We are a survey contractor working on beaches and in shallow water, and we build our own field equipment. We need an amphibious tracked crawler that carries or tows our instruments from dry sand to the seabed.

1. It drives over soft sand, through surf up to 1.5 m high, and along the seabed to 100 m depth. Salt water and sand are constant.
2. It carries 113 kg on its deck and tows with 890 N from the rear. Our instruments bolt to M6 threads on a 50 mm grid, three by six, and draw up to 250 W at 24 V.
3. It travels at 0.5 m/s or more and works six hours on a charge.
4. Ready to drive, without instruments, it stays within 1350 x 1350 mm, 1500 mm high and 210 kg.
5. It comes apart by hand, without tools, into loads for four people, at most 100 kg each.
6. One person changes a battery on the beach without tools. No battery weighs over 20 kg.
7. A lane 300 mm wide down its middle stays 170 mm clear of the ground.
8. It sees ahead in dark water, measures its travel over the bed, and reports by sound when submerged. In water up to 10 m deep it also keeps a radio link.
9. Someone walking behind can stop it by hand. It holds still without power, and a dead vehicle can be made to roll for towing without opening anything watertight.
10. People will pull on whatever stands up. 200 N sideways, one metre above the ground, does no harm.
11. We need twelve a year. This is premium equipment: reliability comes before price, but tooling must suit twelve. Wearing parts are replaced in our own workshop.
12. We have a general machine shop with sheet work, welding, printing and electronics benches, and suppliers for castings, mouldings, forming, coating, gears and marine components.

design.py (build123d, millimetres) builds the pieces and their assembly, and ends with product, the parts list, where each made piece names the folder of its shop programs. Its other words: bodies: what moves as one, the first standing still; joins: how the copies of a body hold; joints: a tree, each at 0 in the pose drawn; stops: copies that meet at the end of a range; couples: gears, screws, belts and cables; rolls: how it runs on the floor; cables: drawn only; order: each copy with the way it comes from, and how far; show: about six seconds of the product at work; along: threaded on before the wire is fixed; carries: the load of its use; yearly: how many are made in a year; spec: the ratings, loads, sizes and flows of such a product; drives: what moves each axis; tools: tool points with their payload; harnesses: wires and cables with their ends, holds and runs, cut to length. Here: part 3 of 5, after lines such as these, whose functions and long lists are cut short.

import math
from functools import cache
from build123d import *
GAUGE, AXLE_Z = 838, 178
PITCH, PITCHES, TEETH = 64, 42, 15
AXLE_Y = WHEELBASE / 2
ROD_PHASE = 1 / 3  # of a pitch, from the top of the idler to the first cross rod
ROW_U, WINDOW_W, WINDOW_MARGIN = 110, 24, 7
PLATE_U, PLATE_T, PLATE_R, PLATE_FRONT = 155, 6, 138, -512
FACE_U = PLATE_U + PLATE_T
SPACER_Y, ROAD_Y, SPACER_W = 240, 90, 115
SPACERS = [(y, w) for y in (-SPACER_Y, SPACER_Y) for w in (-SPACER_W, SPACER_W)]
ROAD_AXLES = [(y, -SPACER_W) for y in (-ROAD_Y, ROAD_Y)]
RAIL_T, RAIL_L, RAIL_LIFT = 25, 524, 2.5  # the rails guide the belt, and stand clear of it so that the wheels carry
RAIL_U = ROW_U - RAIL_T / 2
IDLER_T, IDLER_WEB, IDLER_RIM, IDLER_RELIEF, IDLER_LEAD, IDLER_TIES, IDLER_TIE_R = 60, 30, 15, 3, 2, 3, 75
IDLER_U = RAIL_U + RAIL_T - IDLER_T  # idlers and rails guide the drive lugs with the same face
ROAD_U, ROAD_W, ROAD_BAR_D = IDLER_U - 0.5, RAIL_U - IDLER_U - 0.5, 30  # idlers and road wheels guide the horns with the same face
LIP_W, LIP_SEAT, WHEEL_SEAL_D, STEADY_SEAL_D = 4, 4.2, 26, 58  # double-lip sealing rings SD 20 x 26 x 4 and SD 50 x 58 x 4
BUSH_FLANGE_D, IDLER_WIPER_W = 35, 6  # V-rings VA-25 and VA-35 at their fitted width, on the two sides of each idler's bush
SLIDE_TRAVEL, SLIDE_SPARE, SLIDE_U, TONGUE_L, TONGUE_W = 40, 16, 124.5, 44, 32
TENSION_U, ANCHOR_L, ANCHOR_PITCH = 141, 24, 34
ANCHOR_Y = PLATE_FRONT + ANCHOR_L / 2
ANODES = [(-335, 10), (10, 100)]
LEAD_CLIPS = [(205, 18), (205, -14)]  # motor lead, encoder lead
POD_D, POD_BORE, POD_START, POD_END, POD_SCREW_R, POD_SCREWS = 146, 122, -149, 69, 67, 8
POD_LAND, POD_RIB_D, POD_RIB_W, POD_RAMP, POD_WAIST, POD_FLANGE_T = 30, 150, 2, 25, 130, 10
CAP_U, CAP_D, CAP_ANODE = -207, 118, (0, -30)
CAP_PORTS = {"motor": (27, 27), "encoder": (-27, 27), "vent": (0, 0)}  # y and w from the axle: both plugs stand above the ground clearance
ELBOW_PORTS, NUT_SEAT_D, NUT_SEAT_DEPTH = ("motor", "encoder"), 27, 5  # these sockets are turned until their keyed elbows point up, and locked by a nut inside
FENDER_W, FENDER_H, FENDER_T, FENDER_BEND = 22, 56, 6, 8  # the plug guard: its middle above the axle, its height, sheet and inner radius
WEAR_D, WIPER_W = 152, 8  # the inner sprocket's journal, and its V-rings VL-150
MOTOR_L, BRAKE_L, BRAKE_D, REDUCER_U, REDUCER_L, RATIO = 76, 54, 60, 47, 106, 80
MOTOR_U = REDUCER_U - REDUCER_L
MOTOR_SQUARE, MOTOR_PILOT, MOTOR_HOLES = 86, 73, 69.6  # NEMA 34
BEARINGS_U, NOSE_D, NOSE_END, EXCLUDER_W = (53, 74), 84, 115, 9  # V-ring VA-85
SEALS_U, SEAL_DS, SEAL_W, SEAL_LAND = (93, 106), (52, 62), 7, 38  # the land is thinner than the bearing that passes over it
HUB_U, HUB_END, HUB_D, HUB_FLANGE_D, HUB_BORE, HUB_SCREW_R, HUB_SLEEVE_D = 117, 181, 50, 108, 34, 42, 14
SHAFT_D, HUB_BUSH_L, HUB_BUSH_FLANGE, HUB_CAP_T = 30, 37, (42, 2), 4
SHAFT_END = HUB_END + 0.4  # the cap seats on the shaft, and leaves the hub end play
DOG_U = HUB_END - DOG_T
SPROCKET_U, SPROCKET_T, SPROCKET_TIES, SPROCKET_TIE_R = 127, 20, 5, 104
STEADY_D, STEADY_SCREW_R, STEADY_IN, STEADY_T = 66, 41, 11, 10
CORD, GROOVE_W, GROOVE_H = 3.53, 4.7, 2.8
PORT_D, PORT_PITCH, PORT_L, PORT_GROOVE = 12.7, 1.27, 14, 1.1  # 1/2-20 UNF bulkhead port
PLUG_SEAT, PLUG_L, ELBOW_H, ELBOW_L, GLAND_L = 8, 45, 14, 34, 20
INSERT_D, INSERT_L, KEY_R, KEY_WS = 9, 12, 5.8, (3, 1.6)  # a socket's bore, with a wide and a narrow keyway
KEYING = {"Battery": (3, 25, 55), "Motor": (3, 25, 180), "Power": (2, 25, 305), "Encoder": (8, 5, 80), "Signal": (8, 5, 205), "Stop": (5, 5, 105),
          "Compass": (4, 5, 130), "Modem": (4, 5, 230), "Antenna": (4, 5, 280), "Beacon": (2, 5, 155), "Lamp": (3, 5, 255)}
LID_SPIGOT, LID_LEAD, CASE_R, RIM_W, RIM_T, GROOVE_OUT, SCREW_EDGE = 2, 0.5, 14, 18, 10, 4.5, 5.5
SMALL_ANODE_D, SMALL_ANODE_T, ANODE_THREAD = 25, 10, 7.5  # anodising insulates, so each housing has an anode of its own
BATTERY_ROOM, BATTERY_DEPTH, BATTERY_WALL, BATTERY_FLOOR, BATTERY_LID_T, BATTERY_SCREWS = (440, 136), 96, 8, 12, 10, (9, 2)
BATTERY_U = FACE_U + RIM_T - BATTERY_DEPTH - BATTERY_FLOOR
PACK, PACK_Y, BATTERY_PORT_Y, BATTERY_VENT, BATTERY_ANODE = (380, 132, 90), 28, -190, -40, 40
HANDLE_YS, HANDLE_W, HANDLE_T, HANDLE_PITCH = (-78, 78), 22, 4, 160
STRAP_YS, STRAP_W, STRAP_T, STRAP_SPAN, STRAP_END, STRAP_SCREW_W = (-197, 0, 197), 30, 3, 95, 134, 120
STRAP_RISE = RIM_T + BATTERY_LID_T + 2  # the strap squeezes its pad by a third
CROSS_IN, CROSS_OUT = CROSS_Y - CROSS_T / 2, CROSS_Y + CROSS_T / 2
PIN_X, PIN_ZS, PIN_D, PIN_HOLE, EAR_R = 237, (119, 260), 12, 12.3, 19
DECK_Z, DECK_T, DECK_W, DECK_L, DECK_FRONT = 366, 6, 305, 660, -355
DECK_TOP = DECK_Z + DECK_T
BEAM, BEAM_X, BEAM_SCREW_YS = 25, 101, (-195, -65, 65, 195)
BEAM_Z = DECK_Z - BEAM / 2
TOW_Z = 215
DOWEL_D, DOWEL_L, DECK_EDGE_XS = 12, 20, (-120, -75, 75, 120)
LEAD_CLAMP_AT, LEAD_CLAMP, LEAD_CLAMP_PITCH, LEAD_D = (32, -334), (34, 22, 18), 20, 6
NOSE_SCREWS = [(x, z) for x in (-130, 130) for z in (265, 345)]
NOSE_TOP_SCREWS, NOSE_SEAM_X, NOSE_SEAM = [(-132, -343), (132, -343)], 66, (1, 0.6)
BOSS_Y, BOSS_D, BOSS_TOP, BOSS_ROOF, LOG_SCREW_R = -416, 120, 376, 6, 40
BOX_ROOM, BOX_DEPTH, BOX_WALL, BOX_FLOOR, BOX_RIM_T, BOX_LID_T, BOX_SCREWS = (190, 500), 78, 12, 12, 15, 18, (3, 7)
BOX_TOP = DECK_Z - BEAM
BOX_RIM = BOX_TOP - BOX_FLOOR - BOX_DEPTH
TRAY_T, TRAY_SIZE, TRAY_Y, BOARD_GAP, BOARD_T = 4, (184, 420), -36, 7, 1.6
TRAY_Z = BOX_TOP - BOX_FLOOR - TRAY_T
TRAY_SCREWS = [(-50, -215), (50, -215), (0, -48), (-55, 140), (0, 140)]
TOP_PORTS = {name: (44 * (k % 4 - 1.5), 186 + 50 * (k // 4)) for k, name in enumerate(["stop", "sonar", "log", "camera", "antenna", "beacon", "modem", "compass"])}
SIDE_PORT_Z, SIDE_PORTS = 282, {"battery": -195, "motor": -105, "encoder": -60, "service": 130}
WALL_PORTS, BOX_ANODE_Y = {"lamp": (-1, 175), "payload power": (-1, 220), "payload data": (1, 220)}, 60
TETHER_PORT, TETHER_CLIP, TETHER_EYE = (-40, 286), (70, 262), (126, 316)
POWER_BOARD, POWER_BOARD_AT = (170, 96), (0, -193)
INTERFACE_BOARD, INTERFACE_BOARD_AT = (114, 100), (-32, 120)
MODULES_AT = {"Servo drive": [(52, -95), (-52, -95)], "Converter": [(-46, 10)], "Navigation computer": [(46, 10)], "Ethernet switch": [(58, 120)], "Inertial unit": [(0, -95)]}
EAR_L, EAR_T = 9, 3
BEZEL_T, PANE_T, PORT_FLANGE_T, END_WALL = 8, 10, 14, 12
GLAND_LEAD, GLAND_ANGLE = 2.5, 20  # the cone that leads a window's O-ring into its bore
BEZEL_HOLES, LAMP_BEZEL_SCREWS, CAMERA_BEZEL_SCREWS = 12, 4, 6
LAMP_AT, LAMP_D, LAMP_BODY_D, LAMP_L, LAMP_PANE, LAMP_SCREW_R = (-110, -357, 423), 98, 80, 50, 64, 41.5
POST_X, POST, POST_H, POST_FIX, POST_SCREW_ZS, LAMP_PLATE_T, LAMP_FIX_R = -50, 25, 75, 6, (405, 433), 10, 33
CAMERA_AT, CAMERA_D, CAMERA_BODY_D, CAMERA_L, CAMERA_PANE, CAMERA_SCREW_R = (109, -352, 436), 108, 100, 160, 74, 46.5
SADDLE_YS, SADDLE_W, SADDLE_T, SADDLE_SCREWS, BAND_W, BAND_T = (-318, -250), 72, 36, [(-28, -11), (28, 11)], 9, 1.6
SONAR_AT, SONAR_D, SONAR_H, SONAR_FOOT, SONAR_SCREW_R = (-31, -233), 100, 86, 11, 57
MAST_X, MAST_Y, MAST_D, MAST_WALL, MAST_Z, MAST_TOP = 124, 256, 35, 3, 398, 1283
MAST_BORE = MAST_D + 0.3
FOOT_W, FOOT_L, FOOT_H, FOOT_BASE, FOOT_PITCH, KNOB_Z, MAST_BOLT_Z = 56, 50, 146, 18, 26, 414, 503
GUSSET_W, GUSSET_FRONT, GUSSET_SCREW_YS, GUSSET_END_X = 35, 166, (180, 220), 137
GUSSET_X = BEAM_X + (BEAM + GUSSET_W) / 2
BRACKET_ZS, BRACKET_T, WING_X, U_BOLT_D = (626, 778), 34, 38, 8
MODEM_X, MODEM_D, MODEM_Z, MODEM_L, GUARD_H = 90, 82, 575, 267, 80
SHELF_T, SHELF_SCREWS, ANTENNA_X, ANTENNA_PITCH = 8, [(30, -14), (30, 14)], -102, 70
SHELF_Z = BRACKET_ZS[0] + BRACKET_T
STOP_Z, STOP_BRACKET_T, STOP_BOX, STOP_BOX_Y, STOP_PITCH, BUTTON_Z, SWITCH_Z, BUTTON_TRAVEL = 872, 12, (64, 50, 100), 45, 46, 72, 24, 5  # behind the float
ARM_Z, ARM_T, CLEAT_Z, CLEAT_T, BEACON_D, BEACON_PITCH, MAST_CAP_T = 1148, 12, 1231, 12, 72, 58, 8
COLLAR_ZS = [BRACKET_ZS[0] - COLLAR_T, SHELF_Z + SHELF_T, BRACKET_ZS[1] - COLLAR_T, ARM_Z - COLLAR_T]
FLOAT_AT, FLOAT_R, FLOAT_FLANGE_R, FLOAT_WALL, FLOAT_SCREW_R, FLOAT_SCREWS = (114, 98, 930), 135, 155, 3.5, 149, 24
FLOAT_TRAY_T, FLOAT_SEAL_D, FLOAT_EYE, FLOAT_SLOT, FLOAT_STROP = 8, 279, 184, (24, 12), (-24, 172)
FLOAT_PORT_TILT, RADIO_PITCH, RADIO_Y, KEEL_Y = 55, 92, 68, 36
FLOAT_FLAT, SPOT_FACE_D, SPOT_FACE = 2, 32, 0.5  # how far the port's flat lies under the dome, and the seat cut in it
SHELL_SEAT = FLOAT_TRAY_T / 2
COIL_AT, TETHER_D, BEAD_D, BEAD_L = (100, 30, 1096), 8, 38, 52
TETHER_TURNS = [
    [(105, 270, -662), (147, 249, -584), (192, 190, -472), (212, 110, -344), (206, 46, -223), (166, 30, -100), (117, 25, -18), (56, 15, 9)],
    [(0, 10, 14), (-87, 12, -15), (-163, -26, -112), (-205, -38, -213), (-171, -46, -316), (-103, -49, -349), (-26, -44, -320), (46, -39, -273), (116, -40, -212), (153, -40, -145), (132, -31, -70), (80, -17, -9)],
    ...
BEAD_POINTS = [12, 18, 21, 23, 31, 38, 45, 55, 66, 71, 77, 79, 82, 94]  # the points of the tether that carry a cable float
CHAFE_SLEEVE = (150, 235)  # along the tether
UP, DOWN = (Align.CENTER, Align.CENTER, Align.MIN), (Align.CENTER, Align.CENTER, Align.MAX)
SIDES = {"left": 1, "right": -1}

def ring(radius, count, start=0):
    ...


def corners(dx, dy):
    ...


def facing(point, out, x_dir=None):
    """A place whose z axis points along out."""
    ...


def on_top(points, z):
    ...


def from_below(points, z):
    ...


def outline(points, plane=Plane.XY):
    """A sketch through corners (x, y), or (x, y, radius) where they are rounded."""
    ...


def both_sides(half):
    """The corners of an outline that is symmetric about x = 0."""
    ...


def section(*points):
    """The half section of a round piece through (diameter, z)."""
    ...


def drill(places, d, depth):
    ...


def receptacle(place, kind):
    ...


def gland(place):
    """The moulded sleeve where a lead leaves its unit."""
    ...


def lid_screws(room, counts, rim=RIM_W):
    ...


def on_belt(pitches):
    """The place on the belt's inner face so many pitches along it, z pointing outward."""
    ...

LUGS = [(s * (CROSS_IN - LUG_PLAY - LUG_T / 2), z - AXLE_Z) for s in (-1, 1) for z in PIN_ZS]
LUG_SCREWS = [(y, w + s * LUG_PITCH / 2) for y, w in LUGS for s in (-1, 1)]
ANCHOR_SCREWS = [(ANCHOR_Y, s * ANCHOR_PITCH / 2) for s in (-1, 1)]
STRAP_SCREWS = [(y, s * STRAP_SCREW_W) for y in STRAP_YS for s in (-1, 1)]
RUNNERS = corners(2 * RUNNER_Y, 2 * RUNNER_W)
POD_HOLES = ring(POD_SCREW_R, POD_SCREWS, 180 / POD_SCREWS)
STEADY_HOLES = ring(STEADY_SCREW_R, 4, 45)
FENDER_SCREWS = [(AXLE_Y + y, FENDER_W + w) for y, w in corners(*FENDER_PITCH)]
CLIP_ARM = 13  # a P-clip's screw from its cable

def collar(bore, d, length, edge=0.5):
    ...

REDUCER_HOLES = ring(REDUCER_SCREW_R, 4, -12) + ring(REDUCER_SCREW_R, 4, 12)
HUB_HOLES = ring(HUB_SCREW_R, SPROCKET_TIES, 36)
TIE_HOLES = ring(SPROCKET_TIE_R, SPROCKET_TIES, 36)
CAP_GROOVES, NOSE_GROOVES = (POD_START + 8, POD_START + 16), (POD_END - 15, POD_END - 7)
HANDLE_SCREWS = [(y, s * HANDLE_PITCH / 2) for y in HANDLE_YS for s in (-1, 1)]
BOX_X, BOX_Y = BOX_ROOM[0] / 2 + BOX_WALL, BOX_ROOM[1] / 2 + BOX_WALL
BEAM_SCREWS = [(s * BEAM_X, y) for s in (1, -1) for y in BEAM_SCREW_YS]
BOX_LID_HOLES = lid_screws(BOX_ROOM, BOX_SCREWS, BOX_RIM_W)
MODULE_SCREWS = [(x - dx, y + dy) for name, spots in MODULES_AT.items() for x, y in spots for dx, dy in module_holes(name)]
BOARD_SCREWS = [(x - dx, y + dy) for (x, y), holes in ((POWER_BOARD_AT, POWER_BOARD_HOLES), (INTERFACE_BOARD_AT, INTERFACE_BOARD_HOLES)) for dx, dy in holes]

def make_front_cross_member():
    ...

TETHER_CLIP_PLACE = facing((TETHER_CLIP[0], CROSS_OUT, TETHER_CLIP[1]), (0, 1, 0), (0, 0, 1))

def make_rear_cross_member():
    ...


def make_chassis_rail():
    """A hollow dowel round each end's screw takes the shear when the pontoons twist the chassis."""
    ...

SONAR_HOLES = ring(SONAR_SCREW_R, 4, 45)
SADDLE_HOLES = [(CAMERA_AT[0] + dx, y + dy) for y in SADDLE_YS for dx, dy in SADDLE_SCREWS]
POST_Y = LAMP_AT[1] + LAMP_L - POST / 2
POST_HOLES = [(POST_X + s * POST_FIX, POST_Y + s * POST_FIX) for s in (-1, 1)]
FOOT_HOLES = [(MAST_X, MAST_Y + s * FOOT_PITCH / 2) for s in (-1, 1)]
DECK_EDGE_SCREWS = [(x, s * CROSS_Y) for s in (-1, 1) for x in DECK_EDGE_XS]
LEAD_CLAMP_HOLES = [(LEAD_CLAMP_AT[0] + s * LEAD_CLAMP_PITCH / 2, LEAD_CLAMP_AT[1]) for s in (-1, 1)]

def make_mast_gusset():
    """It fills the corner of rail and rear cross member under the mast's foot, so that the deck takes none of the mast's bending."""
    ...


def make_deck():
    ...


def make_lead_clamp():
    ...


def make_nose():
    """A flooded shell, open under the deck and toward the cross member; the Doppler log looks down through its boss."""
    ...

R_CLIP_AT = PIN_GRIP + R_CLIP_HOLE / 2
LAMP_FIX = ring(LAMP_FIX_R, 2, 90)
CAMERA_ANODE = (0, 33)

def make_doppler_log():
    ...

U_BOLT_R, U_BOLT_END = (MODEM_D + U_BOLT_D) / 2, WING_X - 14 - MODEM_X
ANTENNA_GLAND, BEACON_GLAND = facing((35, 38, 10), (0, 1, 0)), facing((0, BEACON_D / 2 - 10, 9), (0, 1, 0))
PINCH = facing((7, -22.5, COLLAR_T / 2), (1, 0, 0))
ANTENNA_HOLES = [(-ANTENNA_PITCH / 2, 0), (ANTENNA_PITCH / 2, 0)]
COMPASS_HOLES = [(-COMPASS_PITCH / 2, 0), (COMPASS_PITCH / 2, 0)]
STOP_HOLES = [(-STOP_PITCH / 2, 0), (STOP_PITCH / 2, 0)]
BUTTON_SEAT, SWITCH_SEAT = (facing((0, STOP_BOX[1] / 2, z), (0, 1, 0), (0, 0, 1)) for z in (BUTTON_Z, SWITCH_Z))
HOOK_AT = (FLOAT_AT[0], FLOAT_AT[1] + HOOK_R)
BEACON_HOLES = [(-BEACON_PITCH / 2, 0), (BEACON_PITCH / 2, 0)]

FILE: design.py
@cache
def make_mast_cap():
    with BuildPart() as cap:
        revolve(section((MAST_BORE + 1, -20), (47, -20), (48, -19.5), (48, 0), (BEACON_D, 0), (BEACON_D, MAST_CAP_T - 0.5), (BEACON_D - 1, MAST_CAP_T), (0, MAST_CAP_T), (0, 0), (MAST_BORE, 0), (MAST_BORE, -19.5)), Axis.Z)
        drill(on_top(BEACON_HOLES, MAST_CAP_T), 5.5, MAST_CAP_T)
        drill([facing((0, -24, -12), (0, -1, 0))], 6, 10)  # M6 set screw
    return cap.part


@cache
def make_beacon():
    with BuildPart() as beacon:
        revolve(section((0, 0), (BEACON_D, 0), (BEACON_D, 18, 4), (0, 18)), Axis.Z)
        drill(from_below(BEACON_HOLES, 0), 5, 10)
        gland(BEACON_GLAND)
    return beacon.part


@cache
def make_beacon_lens():
    with BuildPart() as lens:
        revolve(section((0, 0), (54, 0), (50, 17, 10), (0, 17)), Axis.Z)
    return lens.part


# ======== Radio float and tether

FLOAT_HOLES = ring(FLOAT_SCREW_R, FLOAT_SCREWS, 180 / FLOAT_SCREWS)
RADIO_HOLES = [(-RADIO_PITCH / 2, RADIO_Y), (RADIO_PITCH / 2, RADIO_Y)]


def dome(radius, brim_z, brim_r, blend):
    """The half section under a dome that blends into a flat brim."""
    with BuildSketch(Plane.XZ) as half:
        Circle(radius)
        Rectangle(2 * brim_r, 2 * brim_z)
        Rectangle(brim_r, radius, align=Align.MIN, mode=Mode.INTERSECT)
        fillet(half.vertices().sort_by_distance((radius, brim_z, 0))[0], blend)
    return half.sketch


FLOAT_INSIDE = dome(FLOAT_R - FLOAT_WALL, SHELL_SEAT, FLOAT_FLANGE_R + 1, 4 + FLOAT_WALL)
FLOAT_OUTSIDE = dome(FLOAT_R, SHELL_SEAT + FLOAT_WALL, FLOAT_FLANGE_R, 4)
FLOAT_PORT = Rot(FLOAT_PORT_TILT, 0, 0) * Pos(0, 0, FLOAT_R - FLOAT_FLAT - SPOT_FACE)


@cache
def make_front_float_shell():
    with BuildPart() as shell:
        revolve(FLOAT_OUTSIDE, Axis.Z)
        revolve(FLOAT_INSIDE, Axis.Z, mode=Mode.SUBTRACT)
        drill(on_top(FLOAT_HOLES, SHELL_SEAT + FLOAT_WALL), 5, FLOAT_WALL)
    return shell.part


def flatted_dome(half, wall=0):
    """A dome with a flat square to the port's axis, so far under the shell's outer face."""
    with BuildPart() as body:
        revolve(half, Axis.Z)
        split(bisect_by=Plane(FLOAT_PORT).offset(SPOT_FACE - wall), keep=Keep.BOTTOM)
    return body.part


@cache
def make_rear_float_shell():
    """The socket's nut bears on the formed flat inside, and its O-ring on a spot face outside."""
    with BuildPart() as shell:
        add(flatted_dome(FLOAT_OUTSIDE))
        add(flatted_dome(FLOAT_INSIDE, FLOAT_WALL), mode=Mode.SUBTRACT)
        drill(on_top(FLOAT_HOLES, SHELL_SEAT + FLOAT_WALL), 5, FLOAT_WALL)
        drill([FLOAT_PORT * Pos(0, 0, SPOT_FACE)], SPOT_FACE_D, SPOT_FACE)
        drill([FLOAT_PORT], PORT_D + 0.1, FLOAT_WALL)
    return shell.part


@cache
def make_float_tray():
    """The shells close on its faces, each over an O-ring. Keel, radio and tether all lie on the eye's side, so afloat the eye is down and the aerials are up."""
    with BuildPart() as tray:
        with BuildSketch():
            Circle(FLOAT_FLANGE_R)
            add(outline([(-52, FLOAT_R), (-36, FLOAT_EYE + 10, 14), (16, FLOAT_EYE + 10, 14), (22, FLOAT_R)]))
            with BuildSketch(mode=Mode.SUBTRACT) as window:
                Circle(FLOAT_R - 7)
                with Locations((0, KEEL_Y)):
                    Rectangle(2 * FLOAT_R, FLOAT_R, align=(Align.CENTER, Align.MIN), mode=Mode.SUBTRACT)
                fillet(window.vertices().group_by(Axis.Y)[-1], 10)
            with Locations((0, FLOAT_EYE - FLOAT_SLOT[0] / 2)):
                SlotOverall(*FLOAT_SLOT, rotation=90, mode=Mode.SUBTRACT)
        extrude(amount=FLOAT_TRAY_T)
        with BuildSketch(Plane.XY, Plane.XY.offset(FLOAT_TRAY_T - GROOVE_H)):
            Circle(FLOAT_SEAL_D / 2 + GROOVE_W)
            Circle(FLOAT_SEAL_D / 2, mode=Mode.SUBTRACT)
        extrude(amount=GROOVE_H, mode=Mode.SUBTRACT)
        drill(on_top([FLOAT_STROP], FLOAT_TRAY_T), 10, FLOAT_TRAY_T)
        drill(on_top(FLOAT_HOLES, FLOAT_TRAY_T), 4.5, FLOAT_TRAY_T)
        drill(on_top(RADIO_HOLES, FLOAT_TRAY_T), 3, FLOAT_TRAY_T)  # M3
    return tray.part


RADIO_SOCKET = facing((0, RADIO_Y - 30, 14), (0, -1, 0), (1, 0, 0))


@cache
def make_radio():
    with BuildPart() as radio:
        with Locations((0, RADIO_Y)):
            Box(RADIO_PITCH + 10, 60, EAR_T, align=UP)
            Box(RADIO_PITCH - 10, 60, 26, align=UP)
        with Locations(*[facing((x, RADIO_Y - 30, 18), (0, -1, 0)) for x in (-32, 32)]):  # aerials
            Cylinder(4, 120, align=UP)
        drill(on_top(RADIO_HOLES, EAR_T), 3.4, EAR_T)
        receptacle(RADIO_SOCKET, "JST GH 6")
    return radio.part


TETHER_POINTS = [point for turn in TETHER_TURNS for point in turn]
TETHER_PATH = Edge.make_spline([Vector(point) for point in TETHER_POINTS])


@cache
def make_tether():
    stretches = 60
    with BuildPart() as tether:
        with BuildSketch(Plane(TETHER_PATH @ 0, z_dir=TETHER_PATH % 0)):
            Circle(TETHER_D / 2)
        sweep(path=Wire([TETHER_PATH.trim(k / stretches, (k + 1) / stretches) for k in range(stretches)]))
    return tether.part


def bead_place(point):
    middle, half = TETHER_PATH.param_at_point(point), BEAD_L / 2 / TETHER_PATH.length
    a, b = TETHER_PATH @ (middle - half), TETHER_PATH @ (middle + half)
    return Pos(COIL_AT) * facing((a + b + Vector(point) * 2) / 4, b - a)


@cache
def make_cable_float():
    with BuildPart() as bead:
        with BuildSketch(Plane.XZ):
            Ellipse(BEAD_D / 2, BEAD_L / 2 + 2)
            with Locations((TETHER_D / 2, 0)):
                Rectangle(BEAD_D, BEAD_L, align=(Align.MIN, Align.CENTER), mode=Mode.INTERSECT)
        revolve(axis=Axis.Z)
    return bead.part


def end_eye(d, length):
    return Pos(d / 2 + 3.5, 0, length / 2)


@cache
def moulded_end(d, length):
    """The tether's aramid braid ends in the eye at its side."""
    with BuildPart() as end:
        revolve(section((0, 0), (TETHER_D + 1, 0), (d, length / 5), (d, length * 4 / 5), (TETHER_D, length), (0, length)), Axis.Z)
        with Locations(end_eye(d, length) * Rot(90, 0, 0)):
            Torus(4.5, 1.8)
    return end.part


@cache
def make_chafe_sleeve():
    path = TETHER_PATH.trim(*(along / TETHER_PATH.length for along in CHAFE_SLEEVE))
    with BuildPart() as sleeve:
        with BuildSketch(Plane(path @ 0, z_dir=path % 0)):
            Circle(TETHER_D / 2 + 1.5)
            Circle(TETHER_D / 2, mode=Mode.SUBTRACT)
        sweep(path=path)
    return sleeve.part


@cache
def make_coil_strap():
    """One turn round the coil and one round the hanger's finger."""
    top = ARM_Z - COIL_AT[2]
    with BuildPart() as strap:
        with BuildSketch(Plane.YZ):
            inside = add(outline(both_sides([(21, -25.5, 10), (21, 22, 12), (ARM_T / 2, top - 2.5)])))
            offset(amount=2)
            add(inside, mode=Mode.SUBTRACT)
            with Locations((0, top + ARM_T / 2)):
                RectangleRounded(ARM_T + 4, ARM_T + 4, 2)
                Rectangle(ARM_T, ARM_T, mode=Mode.SUBTRACT)
            with Locations((ARM_T / 2, top + ARM_T + 1)):  # its free end
                Rectangle(2, 20, rotation=-20, align=(Align.CENTER, Align.MIN))
        extrude(amount=17, both=True)
    return strap.part


# ======== Connectors and fasteners

def hexagon(flats, z=0):
    with BuildSketch(Plane.XY.offset(z)) as sketch:
        RegularPolygon(flats / 2, 6, major_radius=False)
    return sketch.sketch


def keyed_insert(kind, z, play=0):
    with BuildSketch(Plane.XY.offset(z)) as sketch:
        Circle(INSERT_D / 2 - play)
        for width, angle in zip(KEY_WS, (0, KEYING[kind][2])):
            with PolarLocations(KEY_R - play, 1, angle):
                Rectangle(3, width - 2 * play, align=(Align.MAX, Align.CENTER))
    return sketch.sketch


@cache
def bulkhead(kind=None):
    """A keyed wet-mate socket, or without its neck a sensor or vent plug, with its face seal under the hexagon."""
    with BuildPart() as socket:
        extrude(hexagon(19), PLUG_SEAT)
        Cylinder(PORT_D / 2, PORT_L, align=DOWN)
        if kind:
            Cylinder(8, PLUG_SEAT + 16, align=UP)
            extrude(keyed_insert(kind, PLUG_SEAT + 16), -INSERT_L, mode=Mode.SUBTRACT)
        revolve(section((PORT_D, 0), (17, 0), (17, PORT_GROOVE), (PORT_D, PORT_GROOVE)), Axis.Z, mode=Mode.SUBTRACT)
    return socket.part


@cache
def straight_plug(kind, length=PLUG_L):
    """A keyed cable plug, or without its nose a blanking cap."""
    with BuildPart() as plug:
        revolve(section((16, 0), (22, 0), (22, 22), (17, 24), (11, length), (0, length), (0, 17), (16, 17)), Axis.Z)
        if kind:
            extrude(keyed_insert(kind, 17, 0.1), -INSERT_L)
    return plug.part


@cache
def angled_plug(kind):
    with BuildPart() as plug:
        Box(28, 28, 28, align=UP)
        chamfer(plug.edges(), 1)
        with Locations(facing((0, 0, ELBOW_H), (1, 0, 0))):
            Cylinder(6.5, ELBOW_L, align=UP)
        drill(from_below([(0, 0)], 0), 16, 17)
        extrude(keyed_insert(kind, 17, 0.1), -INSERT_L)
    return plug.part


@cache
def p_clip(d):
    with BuildPart() as clip:
        with BuildSketch(Plane.XZ):
            Rectangle(CLIP_ARM + 6, 2.5, align=Align.MIN)
            with Locations((0, d / 2 + 2.5)):
                Circle(d / 2 + 2)
                Circle(d / 2, mode=Mode.SUBTRACT)
        extrude(amount=6, both=True)
        drill([Pos(CLIP_ARM, 0, 2.5)], 5.3, 2.5)
    return clip.part


HEADS = {  # diameter, height and key of each thread size
    "ISO4762": {3: (5.5, 3, 2.5), 4: (7, 4, 3), 5: (8.5, 5, 4), 6: (10, 6, 5), 8: (13, 8, 6)},
    "ISO7380": {4: (7.6, 2.2, 2.5), 5: (9.5, 2.75, 3), 6: (10.5, 3.3, 4), 8: (14, 4.4, 5)},
    "flanged button screw": {4: (9.4, 2.6, 2.5), 8: (17.8, 5, 5)},
    "button screw with captive washer": {8: (14, 4.4, 5)},
    "ISO10642": {6: (13.44, 3.72, 4)},
    "knurled thumb screw": {6: (24, 5, 0)},
    "ISO4017": {10: (16, 6.4, 0)},
}


@cache
def screw(kind, d, length):
    head, height, key = HEADS[kind][d]
    base = 1.5 if "washer" in kind else -height if kind == "ISO10642" else 0
    with BuildPart() as part:
        revolve(section((0, -length), (0.8 * d, -length), (d, 0.1 * d - length), (d, 0), (0, 0)), Axis.Z)
        if "washer" in kind:
            Cylinder(1.5 * d, base, align=UP)
        if kind == "ISO4017":
            extrude(hexagon(head), height)
        elif kind == "ISO10642":
            Cone(d / 2, head / 2, height, align=DOWN)
        elif kind == "ISO7380" or "button" in kind:
            revolve(section((0, base), (head, base), (head, base + 0.2 * height), (0.75 * head, base + 0.7 * height), (1.25 * key, base + height), (0, base + height)), Axis.Z)
        else:
            revolve(section((0, 0), (head, 0), (head, 0.9 * height), (head - 0.2 * height, height), (0, height)), Axis.Z)
        if key:
            extrude(hexagon(key, base + height), -0.55 * height, mode=Mode.SUBTRACT)
    return part.part


@cache
def set_screw(length):
    with BuildPart() as part:
        revolve(section((0, -length), (4.8, -length), (6, 0.6 - length), (6, 0), (0, 0)), Axis.Z)
        extrude(hexagon(3), -min(3.9, length / 2), mode=Mode.SUBTRACT)
    return part.part


@cache
def make_nose_insert():
    with BuildPart() as insert:
        Cylinder(3.5, 12, align=DOWN)
        Hole(3)
    return insert.part


@cache
def nut(d, flats, height, insert=0, flange=0):
    with BuildPart() as part:
        extrude(hexagon(flats), height)
        if flange:
            Cylinder(flange / 2, 1, align=UP)
        if insert:
            Cylinder(0.47 * flats, height + insert, align=UP)
        Hole(d / 2)
    return part.part


# ======== Where each copy stands

def pontoon(side, u, y=0, w=0, out=1):
    """A place in the left (1) or right (-1) pontoon; its z axis points outward, or inward with out = -1."""
    return facing((side * (GAUGE / 2 + u), y, AXLE_Z + w), (side * out, 0, 0), (0, 1, 0))


def in_pontoons(u, points=((0, 0),), out=1):
    return [pontoon(s, u, y, w, out) for s in SIDES.values() for y, w in points]


def in_pairs(u, points, out=1):
    """Places on the inner, then on the outer side of each pontoon."""
    return [pontoon(s, k * u, y, w, k * out) for s in SIDES.values() for k in (-1, 1) for y, w in points]


def in_pods(u=0, points=((0, 0),), out=1, turning=False):
    """Places about the drive axes; what turns stands with a sprocket pocket on a drive lug."""
    angle = (ROD_PHASE * 360 / TEETH - 90) * turning
    return [pontoon(s, u, AXLE_Y) * Rot(0, 0, s * angle) * Pos(x, y) * Rot(90 - 90 * out, 0, 0) for s in SIDES.values() for x, y in points]


def in_seats(bearings, z0, z1):
    """Places of the two lip rings of each sealed bore."""
    return [at * seat for at in bearings for seat in (Pos(0, 0, z0 + LIP_SEAT) * FLIP, Pos(0, 0, z1 - LIP_SEAT))]


def upright(side, u):
    """A side plate's place: both pontoons have theirs the same way round."""
    return facing((side * (GAUGE / 2 + u) - PLATE_T / 2, 0, AXLE_Z), (1, 0, 0), (0, 1, 0))


def hung(x, y, z):
    return Pos(x, y, z) * Rot(0, 180, 0)


def forward(x, y, z):
    return Pos(x, y, z) * Rot(90, 0, 0)


def on_mast(z, x=0, y=0):
    return Pos(MAST_X + x, MAST_Y + y, z)


def side_port(side, name):
    return facing((side * BOX_X, SIDE_PORTS[name], SIDE_PORT_Z), (side, 0, 0), (0, 1, 0))

def case_port(name):
    if name in WALL_PORTS:
        side, y = WALL_PORTS[name]
        return facing((side * BOX_X, y, SIDE_PORT_Z), (side, 0, 0), (0, 1, 0))
    return Pos(*TOP_PORTS[name], BOX_TOP)


def cap_port(side, name):
    y, w = CAP_PORTS[name]
    return pontoon(side, CAP_U, AXLE_Y + y, w, -1) * Rot(0, 0, -90 * side)


def nut_seat(side, name):
    return cap_port(side, name) * Pos(0, 0, NUT_SEAT_DEPTH - END_WALL) * FLIP


def battery_port(side, across=0):
    return pontoon(side, BATTERY_U, BATTERY_PORT_Y, side * across, -1)


def lead_clip(side, name):
    return pontoon(side, -FACE_U, *LEAD_CLIPS[name != "motor"], -1) * Rot(0, 0, -90 * side)


def seated(ports):
    return [port * Pos(0, 0, PLUG_SEAT) for port in ports]


FLIP = Rot(180, 0, 0)
PIN_PLACES = [facing((s * PIN_X, k * CROSS_OUT, z), (0, k, 0), (-s, 0, 0)) for k in (-1, 1) for s in (1, -1) for z in PIN_ZS]
IDLER = [(-AXLE_Y, 0)]
IDLER_HOLES = [(x - AXLE_Y, y) for x, y in ring(IDLER_TIE_R, IDLER_TIES)]
LAMP, CAMERA, FLOAT = forward(*LAMP_AT), forward(*CAMERA_AT), forward(*FLOAT_AT)
LAMP_PORT, CAMERA_PORT = LAMP * Pos(0, 0, -LAMP_L) * FLIP, CAMERA * Pos(0, 0, -CAMERA_L) * FLIP * Rot(0, 0, 65)
LOG_PORT = Pos(0, BOSS_Y, BOSS_TOP - BOSS_ROOF) * Rot(0, 0, 58)
REAR_PORT = facing((TETHER_PORT[0], BOX_Y, TETHER_PORT[1]), (0, 1, 0), (1, 0, 0))
RADIO_PORT = FLOAT * FLIP * FLOAT_PORT
BRIM_FACE = SHELL_SEAT + FLOAT_WALL + 0.03  # the brims come off the tool a little full
MODULE_SEAT = Pos(0, 0, -PANE_T - 6.4)
SPLICE_D, SPLICE_L, INLINE_D, INLINE_L = 11, 30, 17, 90
SPLICE = Pos(COIL_AT) * facing(TETHER_PATH @ 0, -(TETHER_PATH % 0))
INLINE = Pos(COIL_AT) * facing(TETHER_PATH @ 1, TETHER_PATH % 1)
BATTERY_PORTS = [port for s in SIDES.values() for port in (side_port(s, "battery"), battery_port(s))]
MAST_LEADS = ("stop", "compass", "modem", "antenna", "beacon")
SIGNAL_PORTS = {**{name: case_port(name) for name in ("sonar", "log", "camera", "payload data")}, "tether": REAR_PORT}  # all wired alike: 24 V and Ethernet
PORTS = [*map(case_port, (*TOP_PORTS, *WALL_PORTS)), REAR_PORT, LAMP_PORT, CAMERA_PORT, LOG_PORT, RADIO_PORT,
         *(port for s in SIDES.values() for port in (*(side_port(s, name) for name in SIDE_PORTS), cap_port(s, "motor"), cap_port(s, "vent"), cap_port(s, "encoder"), battery_port(s), battery_port(s, BATTERY_VENT)))]
BATTERY_TOP = FACE_U + RIM_T
STRAP_PLACES = [at * Rot(0, 0, 90) for at in in_pontoons(FACE_U, [(y, 0) for y in STRAP_YS])]
STOP = on_mast(STOP_Z + STOP_BRACKET_T, 0, STOP_BOX_Y)
COMPASS_AT = hung(MAST_X + ANTENNA_X, MAST_Y, SHELF_Z)
LAMP_SCREWS = [LAMP * at for at in from_below(LAMP_FIX, -LAMP_L - LAMP_PLATE_T)]
ANODE_SEATS = {**{f"{side} case": facing((s * BOX_X, BOX_ANODE_Y, SIDE_PORT_Z), (s, 0, 0)) for side, s in SIDES.items()},
               **{f"{side} battery": battery_port(s, BATTERY_ANODE) for side, s in SIDES.items()},
               **{f"{side} pod": pontoon(s, CAP_U, AXLE_Y, CAP_ANODE[1], -1) for side, s in SIDES.items()},
               "camera": CAMERA * Pos(*CAMERA_ANODE, -CAMERA_L) * FLIP, "lamp": LAMP_SCREWS[1]}

AT = {
    "Front cross member": [forward(0, -CROSS_IN, 0)],
    "Rear cross member": [forward(0, CROSS_OUT, 0)],
    "Chassis rail": [Pos(s * BEAM_X, 0, BEAM_Z) for s in (1, -1)],
    "Rail dowel": [facing((x, s * (CROSS_IN - DOWEL_L / 2), BEAM_Z), (0, s, 0)) for s in (-1, 1) for x in (BEAM_X, -BEAM_X)],
    "Rail screw": [facing((x, s * CROSS_OUT, BEAM_Z), (0, s, 0)) for s in (-1, 1) for x in (BEAM_X, -BEAM_X)],
    "Gusset end screw": [facing((GUSSET_END_X, CROSS_OUT, BEAM_Z), (0, 1, 0))],
    "Mast gusset": [Pos(GUSSET_X, 0, BEAM_Z)],
    "Gusset screw": [facing((GUSSET_X + GUSSET_W / 2, y, BEAM_Z), (1, 0, 0)) for y in GUSSET_SCREW_YS],
    "Deck": [Pos(0, 0, DECK_Z)],
    "Deck screw": on_top(BEAM_SCREWS, DECK_TOP),
    "Deck edge screw": on_top(DECK_EDGE_SCREWS, DECK_TOP),
    "Lead clamp": [Pos(*LEAD_CLAMP_AT, DECK_TOP)],
    "Lead clamp screw": on_top(LEAD_CLAMP_HOLES, DECK_TOP + LEAD_CLAMP[2]),
    "Nose": [Pos()],
    "Nose insert": [facing((x, -CROSS_OUT, z), (0, 1, 0)) for x, z in NOSE_SCREWS] + on_top(NOSE_TOP_SCREWS, DECK_Z),
    "Nose screw": [facing((x, -CROSS_IN, z), (0, 1, 0)) for x, z in NOSE_SCREWS],
    "Deck corner screw": on_top(NOSE_TOP_SCREWS, DECK_TOP),
    "Doppler log": [Pos(0, BOSS_Y, BOSS_TOP - BOSS_ROOF)],
    "Log screw": on_top([(x, BOSS_Y + y) for x, y in ring(LOG_SCREW_R, 3, 90)], BOSS_TOP),
    "Tow eye": [facing((0, CROSS_OUT, TOW_Z), (0, 1, 0), (1, 0, 0))],
    "Tether eye": [facing((TETHER_EYE[0], CROSS_OUT, TETHER_EYE[1]), (0, 1, 0), (1, 0, 0))],
    "Module pin": PIN_PLACES,
    "R clip": [at * Pos(0, 0, -R_CLIP_AT) * Rot(0, 0, 180) for at in PIN_PLACES],
    "Electronics case": [hung(0, 0, BOX_TOP)],
    "Electronics seal": [Pos(0, 0, BOX_RIM)],
    "Outer electronics seal": [Pos(0, 0, BOX_RIM)],
    "Electronics lid": [hung(0, 0, BOX_RIM)],
    "Electronics lid screw": from_below(BOX_LID_HOLES, BOX_RIM - BOX_LID_T),
    "Equipment plate": [Pos(0, 0, TRAY_Z)],
    "Equipment plate screw": from_below(TRAY_SCREWS, TRAY_Z),
    "Servo drive": [hung(x, y, TRAY_Z) for x, y in MODULES_AT["Servo drive"]],
    "Converter": [hung(x, y, TRAY_Z) for x, y in MODULES_AT["Converter"]],
    "Navigation computer": [hung(x, y, TRAY_Z) for x, y in MODULES_AT["Navigation computer"]],
    "Ethernet switch": [hung(x, y, TRAY_Z) for x, y in MODULES_AT["Ethernet switch"]],
    "Inertial unit": [hung(x, y, TRAY_Z) for x, y in MODULES_AT["Inertial unit"]],
    "Module screw": from_below(MODULE_SCREWS, TRAY_Z - EAR_T),
    "Board spacer": from_below(BOARD_SCREWS, TRAY_Z),
    "Power board": [hung(*POWER_BOARD_AT, TRAY_Z - BOARD_GAP)],
    "Interface board": [hung(*INTERFACE_BOARD_AT, TRAY_Z - BOARD_GAP)],
    "Board screw": from_below(BOARD_SCREWS, TRAY_Z - BOARD_GAP - BOARD_T),
    "Leak probe": [facing((-BOX_ROOM[0] / 2, 150, BOX_RIM + LID_SPIGOT + 7), (1, 0, 0), (0, 1, 0)),
                   *(pontoon(s, CAP_U + END_WALL, AXLE_Y) * Rot(0, 0, -30 * s) * Pos(0, -42 * s) for s in SIDES.values())],
    "Port seal": [port * Pos(0, 0, PORT_GROOVE / 2) for port in PORTS],
    "Power socket": [case_port("payload power")],
    **{f"{name.title()} socket": [case_port(name)] for name in MAST_LEADS},
    "Lamp socket": [case_port("lamp"), LAMP_PORT],
    "Signal socket": list(SIGNAL_PORTS.values()),
    "Depth sensor": [side_port(-1, "service")],
    "Vent plug": [side_port(1, "service"), *(port for s in SIDES.values() for port in (battery_port(s, BATTERY_VENT), cap_port(s, "vent")))],
    "Housing anode": list(ANODE_SEATS.values()),
    "Housing anode screw": [seat * Pos(0, 0, SMALL_ANODE_T) for name, seat in ANODE_SEATS.items() if name != "lamp"],
    **{f"{name.title()} plug": seated([case_port(name)]) for name in MAST_LEADS},
    "Lamp plug": seated([case_port("lamp"), LAMP_PORT]),
    "Signal plug": seated([*(port for name, port in SIGNAL_PORTS.items() if name != "payload data"), RADIO_PORT]),
    "Blanking plug": seated([case_port("payload power"), case_port("payload data")]),
    "Inner plate": [upright(s, -PLATE_U - PLATE_T / 2) for s in SIDES.values()],
    "Outer plate": [upright(s, PLATE_U + PLATE_T / 2) for s in SIDES.values()],
    "Pontoon lug": [facing((s * PIN_X, y, AXLE_Z + w), (0, 0, 1), (s, 0, 0)) for s in SIDES.values() for y, w in LUGS],
    "Lug screw": in_pontoons(-PLATE_U, LUG_SCREWS),
    "Anode": in_pontoons(-FACE_U, ANODES, -1),
    "Anode screw": in_pontoons(-FACE_U - 19, ANODES, -1),
    "Spacer": in_pontoons(0, SPACERS),
    "Road axle": in_pontoons(0, ROAD_AXLES),
    "Road wheel": in_pairs(IDLER_U, ROAD_AXLES),
    "Wheel seal": in_seats(in_pairs(IDLER_U, ROAD_AXLES), 0, ROAD_W),
    "Slide rail": [facing((s * (GAUGE / 2 + k * ROW_U) + up * RAIL_T / 2, 0, AXLE_Z + up * SPACER_W), (-up, 0, 0), (0, 1, 0)) for s in SIDES.values() for k in (-1, 1) for up in (-1, 1)],
    "Spacer sleeve": in_pairs(RAIL_U + RAIL_T, SPACERS + ROAD_AXLES),
    "Battery runner": in_pontoons(0, RUNNERS),
    "Frame screw": in_pairs(FACE_U, SPACERS + ROAD_AXLES),
    "Idler axle": in_pontoons(0, IDLER),
    "Idler wheel": in_pairs(IDLER_U, IDLER),
    "Idler bush": in_pairs(IDLER_U + IDLER_WEB, IDLER),
    "Axle wiper": in_pairs(IDLER_U - IDLER_WIPER_W, IDLER),
    "Block wiper": in_pairs(IDLER_U + IDLER_WEB + IDLER_WIPER_W, IDLER, -1),
    "Idler tie": in_pontoons(0, IDLER_HOLES),
    "Idler screw": in_pairs(IDLER_U + SPROCKET_T, IDLER_HOLES),
    "Slide block": in_pairs(SLIDE_U, IDLER),
    "Tension anchor": in_pairs(PLATE_U, [(ANCHOR_Y, 0)], -1),
    "Anchor screw": in_pairs(FACE_U, ANCHOR_SCREWS),
    "Tension screw": [forward(s * (GAUGE / 2 + k * TENSION_U), PLATE_FRONT, AXLE_Z) for s in SIDES.values() for k in (-1, 1)],
    "Tension nut": [forward(s * (GAUGE / 2 + k * TENSION_U), PLATE_FRONT + ANCHOR_L + 0.2, AXLE_Z) * FLIP for s in SIDES.values() for k in (-1, 1)],
    "Drive tube": in_pods((POD_START + POD_END) / 2),
    "Wear sleeve": in_pods(POD_START + POD_LAND, out=-1),
    "Sprocket wiper": [pontoon(s, u, AXLE_Y, out=out) for s in SIDES.values() for u, out in ((-PLATE_U, 1), (WIPER_W - SPROCKET_U, -1))],
    "Drive nose": in_pods(),
    "Drive cap": [pontoon(s, 0, AXLE_Y) * Rot(0, 0, 90 - 90 * s) for s in SIDES.values()],
    "Pod seal": [pontoon(s, u, AXLE_Y) for s in SIDES.values() for u in CAP_GROOVES + NOSE_GROOVES],
    "Drive nose screw": in_pods(POD_END + POD_FLANGE_T, POD_HOLES),
    "Drive cap screw": in_pods(-FACE_U, POD_HOLES, -1),
    "Motor stator": in_pods(MOTOR_U),
    "Motor rotor": in_pods(MOTOR_U),
    "Motor screw": in_pods(MOTOR_U - 8, corners(MOTOR_HOLES, MOTOR_HOLES), -1),
    "Reducer case": in_pods(MOTOR_U),
    "Reducer input": in_pods(MOTOR_U),
    "Reducer output": in_pods(MOTOR_U, turning=True),
    "Reducer screw": in_pods(REDUCER_U - 10, REDUCER_HOLES, -1),
    "Drive shaft": in_pods(turning=True),
    "Bearing inner ring": [pontoon(s, u, AXLE_Y) for s in SIDES.values() for u in BEARINGS_U],
    "Bearing outer ring": [pontoon(s, u, AXLE_Y) for s in SIDES.values() for u in BEARINGS_U],
    "Inner shaft seal": in_pods(SEALS_U[0]),
    "Outer shaft seal": in_pods(SEALS_U[1]),
    "Sand excluder": in_pods(HUB_U - EXCLUDER_W),
    "Hub bush": in_pods(HUB_U),
    "Drive dog": in_pods(DOG_U, turning=True),
    "Sprocket hub": in_pods(turning=True),
    "Hub cap": in_pods(SHAFT_END),
    "Hub cap screw": in_pods(SHAFT_END + HUB_CAP_T),
    "Outer sprocket": in_pods(SPROCKET_U, turning=True),
    "Inner sprocket": in_pods(-SPROCKET_U - SPROCKET_T, turning=True),
    "Hub sleeve": in_pods(SPROCKET_U, HUB_HOLES, turning=True),
    "Hub screw": in_pods(SPROCKET_U + SPROCKET_T, HUB_HOLES, turning=True),
    "Sprocket tie": in_pods(0, TIE_HOLES, turning=True),
    "Outer tie screw": in_pods(SPROCKET_U + SPROCKET_T, TIE_HOLES, turning=True),
    "Inner tie screw": in_pods(-SPROCKET_U - SPROCKET_T, TIE_HOLES, -1, turning=True),
    "Steady bearing": in_pods(FACE_U),
    "Steady seal": in_seats(in_pods(FACE_U), -STEADY_IN, STEADY_T),
    "Steady screw": in_pods(FACE_U + STEADY_T, STEADY_HOLES),
    "Motor socket": [port(s, "motor") for s in SIDES.values() for port in (side_port, cap_port)],
    "Encoder socket": [port(s, "encoder") for s in SIDES.values() for port in (side_port, cap_port)],
    "Motor plug": seated(side_port(s, "motor") for s in SIDES.values()),
    "Encoder plug": seated(side_port(s, "encoder") for s in SIDES.values()),
    "Angled motor plug": seated(cap_port(s, "motor") for s in SIDES.values()),
    "Angled encoder plug": seated(cap_port(s, "encoder") for s in SIDES.values()),
    "Angled signal plug": seated([LOG_PORT, CAMERA_PORT]),
    "Plug guard": in_pontoons(-FACE_U, [(AXLE_Y, FENDER_W)], -1),
    "Guard screw": in_pontoons(-FACE_U - FENDER_T, FENDER_SCREWS, -1),
    "Large cable clip": [lead_clip(1, "motor"), lead_clip(-1, "motor"), TETHER_CLIP_PLACE],
    "Small cable clip": [lead_clip(s, "encoder") for s in SIDES.values()],
    "Clip screw": [clip * Pos(CLIP_ARM, 0, 2.5) for clip in (*(lead_clip(s, name) for s in SIDES.values() for name in ("motor", "encoder")), TETHER_CLIP_PLACE)],
    "Track belt": [Pos(s * GAUGE / 2, 0, AXLE_Z) for s in SIDES.values()],
    "Track clip": [Pos(s * GAUGE / 2 + u, 0, AXLE_Z) * on_belt(k) for s in SIDES.values() for k in range(PITCHES) for u in (-ROW_U, ROW_U)],
    "Battery case": in_pontoons(BATTERY_U),
    "Battery pack": in_pontoons(BATTERY_U + BATTERY_FLOOR, [(PACK_Y, 0)]),
    "Battery pad": in_pontoons(BATTERY_U + BATTERY_FLOOR + PACK[2], [(PACK_Y, 0)]),
    "Battery seal": in_pontoons(BATTERY_TOP),
    "Battery lid": in_pontoons(BATTERY_TOP),
    "Battery lid screw": in_pontoons(BATTERY_TOP + BATTERY_LID_T - 5, lid_screws(BATTERY_ROOM, BATTERY_SCREWS)),
    "Battery handle": in_pontoons(BATTERY_TOP + BATTERY_LID_T, [(y, 0) for y in HANDLE_YS]),
    "Handle screw": in_pontoons(BATTERY_TOP + BATTERY_LID_T + HANDLE_T, HANDLE_SCREWS),
    "Battery socket": BATTERY_PORTS,
    "Battery plug": seated(BATTERY_PORTS),
    "Battery strap": STRAP_PLACES,
    "Strap pad": [at * Pos(0, 0, STRAP_RISE) * FLIP for at in STRAP_PLACES],
    "Strap screw": in_pontoons(FACE_U + STRAP_T, STRAP_SCREWS),
    "Lamp post": [Pos(POST_X, POST_Y, DECK_TOP)],
    "Lamp post screw": from_below(POST_HOLES, DECK_Z),
    "Lamp plate": [LAMP * Pos(0, 0, -LAMP_L - LAMP_PLATE_T)],
    "Lamp plate screw": [forward(POST_X, POST_Y - POST / 2, z) for z in POST_SCREW_ZS],
    "Lamp housing": [LAMP],
    "Lamp housing screw": LAMP_SCREWS[:1],
    "Lamp anode screw": [ANODE_SEATS["lamp"] * Pos(0, 0, SMALL_ANODE_T)],
    "LED module": [LAMP * MODULE_SEAT],
    "LED emitter": [LAMP * MODULE_SEAT * at for at in on_top(ring(15, 3, 90), 3)],
    "Lamp window": [LAMP * Pos(0, 0, -PANE_T - 0.2)],
    "Lamp seal": [LAMP * Pos(0, 0, -GLAND_LEAD - GROOVE_W / 2)],
    "Lamp bezel": [LAMP],
    "Camera saddle": [Pos(CAMERA_AT[0], y, DECK_TOP) for y in SADDLE_YS],
    "Saddle screw": from_below(SADDLE_HOLES, DECK_Z),
    "Camera housing": [CAMERA],
    "Camera band": [forward(CAMERA_AT[0], y, CAMERA_AT[2]) for y in SADDLE_YS],
    "Camera module": [CAMERA * MODULE_SEAT],
    "Camera window": [CAMERA * Pos(0, 0, -PANE_T - 0.2)],
    "Camera seal": [CAMERA * Pos(0, 0, -GLAND_LEAD - GROOVE_W / 2)],
    "Camera bezel": [CAMERA],
    "Bezel screw": [pot * at for pot, r, count in ((LAMP, LAMP_SCREW_R, LAMP_BEZEL_SCREWS), (CAMERA, CAMERA_SCREW_R, CAMERA_BEZEL_SCREWS)) for at in on_top(ring(r, count, 90), BEZEL_T - 4)],
    "Unit socket": [CAMERA_PORT, LOG_PORT, RADIO_PORT],
    "Sonar": [Pos(*SONAR_AT, DECK_TOP)],
    "Sonar screw": on_top([(SONAR_AT[0] + x, SONAR_AT[1] + y) for x, y in SONAR_HOLES], DECK_TOP + SONAR_FOOT),
    "Mast foot": [on_mast(DECK_TOP)],
    "Mast foot screw": from_below(FOOT_HOLES, DECK_Z - BEAM),
    "Mast tube": [on_mast(MAST_Z)],
    "Mast bolt": [on_mast(MAST_BOLT_Z, FOOT_W / 2) * Rot(0, 90, 0)],
    "Mast nut": [on_mast(MAST_BOLT_Z, -FOOT_W / 2) * Rot(0, -90, 0)],
    "Mast knob": [on_mast(KNOB_Z, FOOT_W / 2) * Rot(0, 90, 0)],
    "Mast collar": [on_mast(z) for z in COLLAR_ZS],
    "Collar screw": [on_mast(z) * PINCH for z in COLLAR_ZS],
    "Modem bracket": [on_mast(z) for z in BRACKET_ZS],
    "Set screw": [*(on_mast(z + BRACKET_T / 2, -MAST_D / 2 - 10) * Rot(0, -90, 0) for z in BRACKET_ZS),
                  *(on_mast(z, 0, MAST_D / 2 + 10) * Rot(-90, 0, 0) for z in (ARM_Z + ARM_T / 2, CLEAT_Z + CLEAT_T / 2)),
                  on_mast(STOP_Z + STOP_BRACKET_T / 2, -MAST_D / 2 - 10) * Rot(0, -90, 0)],
    "Masthead set screw": [on_mast(MAST_TOP - 12, 0, -MAST_D / 2 - 6) * Rot(90, 0, 0)],
    "Acoustic modem": [on_mast(MODEM_Z, MODEM_X)],
    "Transducer guard": [on_mast(MODEM_Z + MODEM_L, MODEM_X)],
    "U bolt": [on_mast(z + BRACKET_T / 2, MODEM_X) for z in BRACKET_ZS],
    "U bolt nut": [on_mast(z + BRACKET_T / 2, WING_X, s * U_BOLT_R) * Rot(0, -90, 0) for z in BRACKET_ZS for s in (-1, 1)],
    "Antenna shelf": [on_mast(SHELF_Z)],
    "Shelf screw": [on_mast(SHELF_Z + SHELF_T, x, y) for x, y in SHELF_SCREWS],
    "Satellite antenna": [on_mast(SHELF_Z + SHELF_T, ANTENNA_X)],
    "Antenna screw": [on_mast(SHELF_Z, ANTENNA_X + x, y) * FLIP for x, y in ANTENNA_HOLES],
    "Compass": [COMPASS_AT],
    "Compass screw": [COMPASS_AT * at for at in on_top(COMPASS_HOLES, EAR_T)],
    "Stop bracket": [on_mast(STOP_Z)],
    "Stop box": [STOP],
    "Stop button": [STOP * BUTTON_SEAT],
    "Main switch": [STOP * SWITCH_SEAT],
    "Stop box screw": [STOP * at for at in from_below(STOP_HOLES, -STOP_BRACKET_T)],
    "Hanger arm": [on_mast(ARM_Z)],
    "Float hook": [Pos(*HOOK_AT, ARM_Z) * Rot(0, 0, 90)],
    "Hook nut": from_below([HOOK_AT], ARM_Z) + on_top([HOOK_AT], ARM_Z + ARM_T),
    "Mast cleat": [on_mast(CLEAT_Z)],
    "Mast cap": [on_mast(MAST_TOP)],
    "Beacon": [on_mast(MAST_TOP + MAST_CAP_T)],
    "Beacon lens": [on_mast(MAST_TOP + MAST_CAP_T + 18)],
    "Beacon screw": [on_mast(MAST_TOP, x, y) * FLIP for x, y in BEACON_HOLES],
    "Float tray": [FLOAT * Pos(0, 0, -FLOAT_TRAY_T / 2)],
    "Float seal": [half * Pos(0, 0, SHELL_SEAT - GROOVE_H / 2) for half in (FLOAT, FLOAT * FLIP)],
    "Front float shell": [FLOAT],
    "Rear float shell": [FLOAT * FLIP],
    "Float screw": [FLOAT * at for at in on_top(FLOAT_HOLES, BRIM_FACE)],
    "Float nut": [FLOAT * at for at in from_below(FLOAT_HOLES, -BRIM_FACE)],
    "Radio": [FLOAT * Pos(0, 0, FLOAT_TRAY_T / 2)],
    "Radio screw": [FLOAT * at for at in on_top(RADIO_HOLES, FLOAT_TRAY_T / 2 + EAR_T)],
    "Socket nut": [RADIO_PORT * Pos(0, 0, SPOT_FACE - FLOAT_WALL - 0.1) * FLIP,  # the flat comes off the tool a little full
                   *(nut_seat(s, name) for s in SIDES.values() for name in ELBOW_PORTS)],
    "Tether": [Pos(COIL_AT)],
    "Tether splice": [SPLICE],
    "Chafe sleeve": [Pos(COIL_AT)],
    "Tether connector": [INLINE],
    "Cable float": [bead_place(TETHER_POINTS[k]) for k in BEAD_POINTS],
    "Coil strap": [Pos(COIL_AT)],
}

SCREWS = {
    "Rail screw": ("flanged button screw", 8, 40),
    "Gusset end screw": ("ISO4762", 8, 30),
    "Gusset screw": ("ISO7380", 8, 50),
    "Deck screw": ("ISO10642", 6, 40),
    "Deck edge screw": ("ISO7380", 6, 16),
    "Lead clamp screw": ("ISO4762", 5, 25),
    "Housing anode screw": ("ISO7380", 4, 16),
    "Nose screw": ("ISO7380", 6, 20),
    "Deck corner screw": ("ISO7380", 6, 16),
    "Log screw": ("ISO7380", 5, 16),
    "Electronics lid screw": ("ISO4762", 5, 30),
    "Equipment plate screw": ("ISO7380", 4, 10),
    "Module screw": ("ISO4762", 3, 6),
    "Board screw": ("ISO4762", 3, 12),
    "Lug screw": ("ISO7380", 8, 25),
    "Anode screw": ("ISO7380", 6, 25),
    "Frame screw": ("ISO7380", 8, 25),
    "Idler screw": ("flanged button screw", 8, 35),
    "Anchor screw": ("ISO7380", 6, 20),
    "Tension screw": ("ISO4017", 10, 130),
    "Drive nose screw": ("ISO4762", 5, 20),
    "Drive cap screw": ("ISO4762", 5, 25),
    "Motor screw": ("ISO4762", 5, 16),
    "Reducer screw": ("ISO4762", 6, 20),
    "Hub cap screw": ("ISO7380", 8, 20),
    "Guard screw": ("ISO4762", 6, 12),
    "Hub screw": ("button screw with captive washer", 8, 30),
    "Outer tie screw": ("button screw with captive washer", 8, 20),
    "Inner tie screw": ("button screw with captive washer", 8, 20),
    "Steady screw": ("ISO7380", 5, 16),
    "Clip screw": ("ISO7380", 5, 8),
    "Battery lid screw": ("ISO4762", 4, 12),
    "Handle screw": ("ISO7380", 5, 12),
    "Strap screw": ("knurled thumb screw", 6, 10),
    "Lamp post screw": ("ISO7380", 6, 16),
    "Lamp plate screw": ("ISO7380", 6, 35),
    "Lamp housing screw": ("ISO7380", 5, 20),
    "Lamp anode screw": ("ISO7380", 5, 30),
    "Saddle screw": ("ISO7380", 6, 16),
    "Bezel screw": ("ISO4762", 4, 12),
    "Sonar screw": ("ISO4762", 5, 16),
    "Mast foot screw": ("ISO4762", 8, 45),
    "Mast bolt": ("ISO4762", 8, 70),
    "Collar screw": ("ISO4762", 6, 20),
    "Shelf screw": ("ISO4762", 5, 16),
    "Antenna screw": ("ISO4762", 5, 16),
    "Compass screw": ("ISO7380", 4, 10),
    "Stop box screw": ("ISO4762", 5, 20),
    "Beacon screw": ("ISO4762", 5, 16),
    "Float screw": ("flanged button screw", 4, 25),
    "Radio screw": ("ISO4762", 3, 6),
}

if __name__ == "__main__":
    assembly = Compound(children=[
        *[at * make_front_cross_member() for at in AT["Front cross member"]],  # Front cross member
        *[at * make_rear_cross_member() for at in AT["Rear cross member"]],  # Rear cross member
        *[at * make_chassis_rail() for at in AT["Chassis rail"]],  # Chassis rail
        *[at * collar(8.4, DOWEL_D, DOWEL_L) for at in AT["Rail dowel"]],  # Rail dowel
        *[at * screw(*SCREWS["Rail screw"]) for at in AT["Rail screw"]],  # Rail screw
        *[at * make_mast_gusset() for at in AT["Mast gusset"]],  # Mast gusset
        *[at * screw(*SCREWS["Gusset screw"]) for at in AT["Gusset screw"]],  # Gusset screw
        *[at * screw(*SCREWS["Gusset end screw"]) for at in AT["Gusset end screw"]],  # Gusset end screw
        *[at * make_deck() for at in AT["Deck"]],  # Deck
        *[at * screw(*SCREWS["Deck screw"]) for at in AT["Deck screw"]],  # Deck screw
        *[at * screw(*SCREWS["Deck edge screw"]) for at in AT["Deck edge screw"]],  # Deck edge screw
        *[at * make_lead_clamp() for at in AT["Lead clamp"]],  # Lead clamp
        *[at * screw(*SCREWS["Lead clamp screw"]) for at in AT["Lead clamp screw"]],  # Lead clamp screw
        *[at * make_nose() for at in AT["Nose"]],  # Nose
        *[at * make_nose_insert() for at in AT["Nose insert"]],  # Nose insert
        *[at * screw(*SCREWS["Nose screw"]) for at in AT["Nose screw"]],  # Nose screw
        *[at * screw(*SCREWS["Deck corner screw"]) for at in AT["Deck corner screw"]],  # Deck corner screw
        *[at * make_doppler_log() for at in AT["Doppler log"]],  # Doppler log
        *[at * screw(*SCREWS["Log screw"]) for at in AT["Log screw"]],  # Log screw
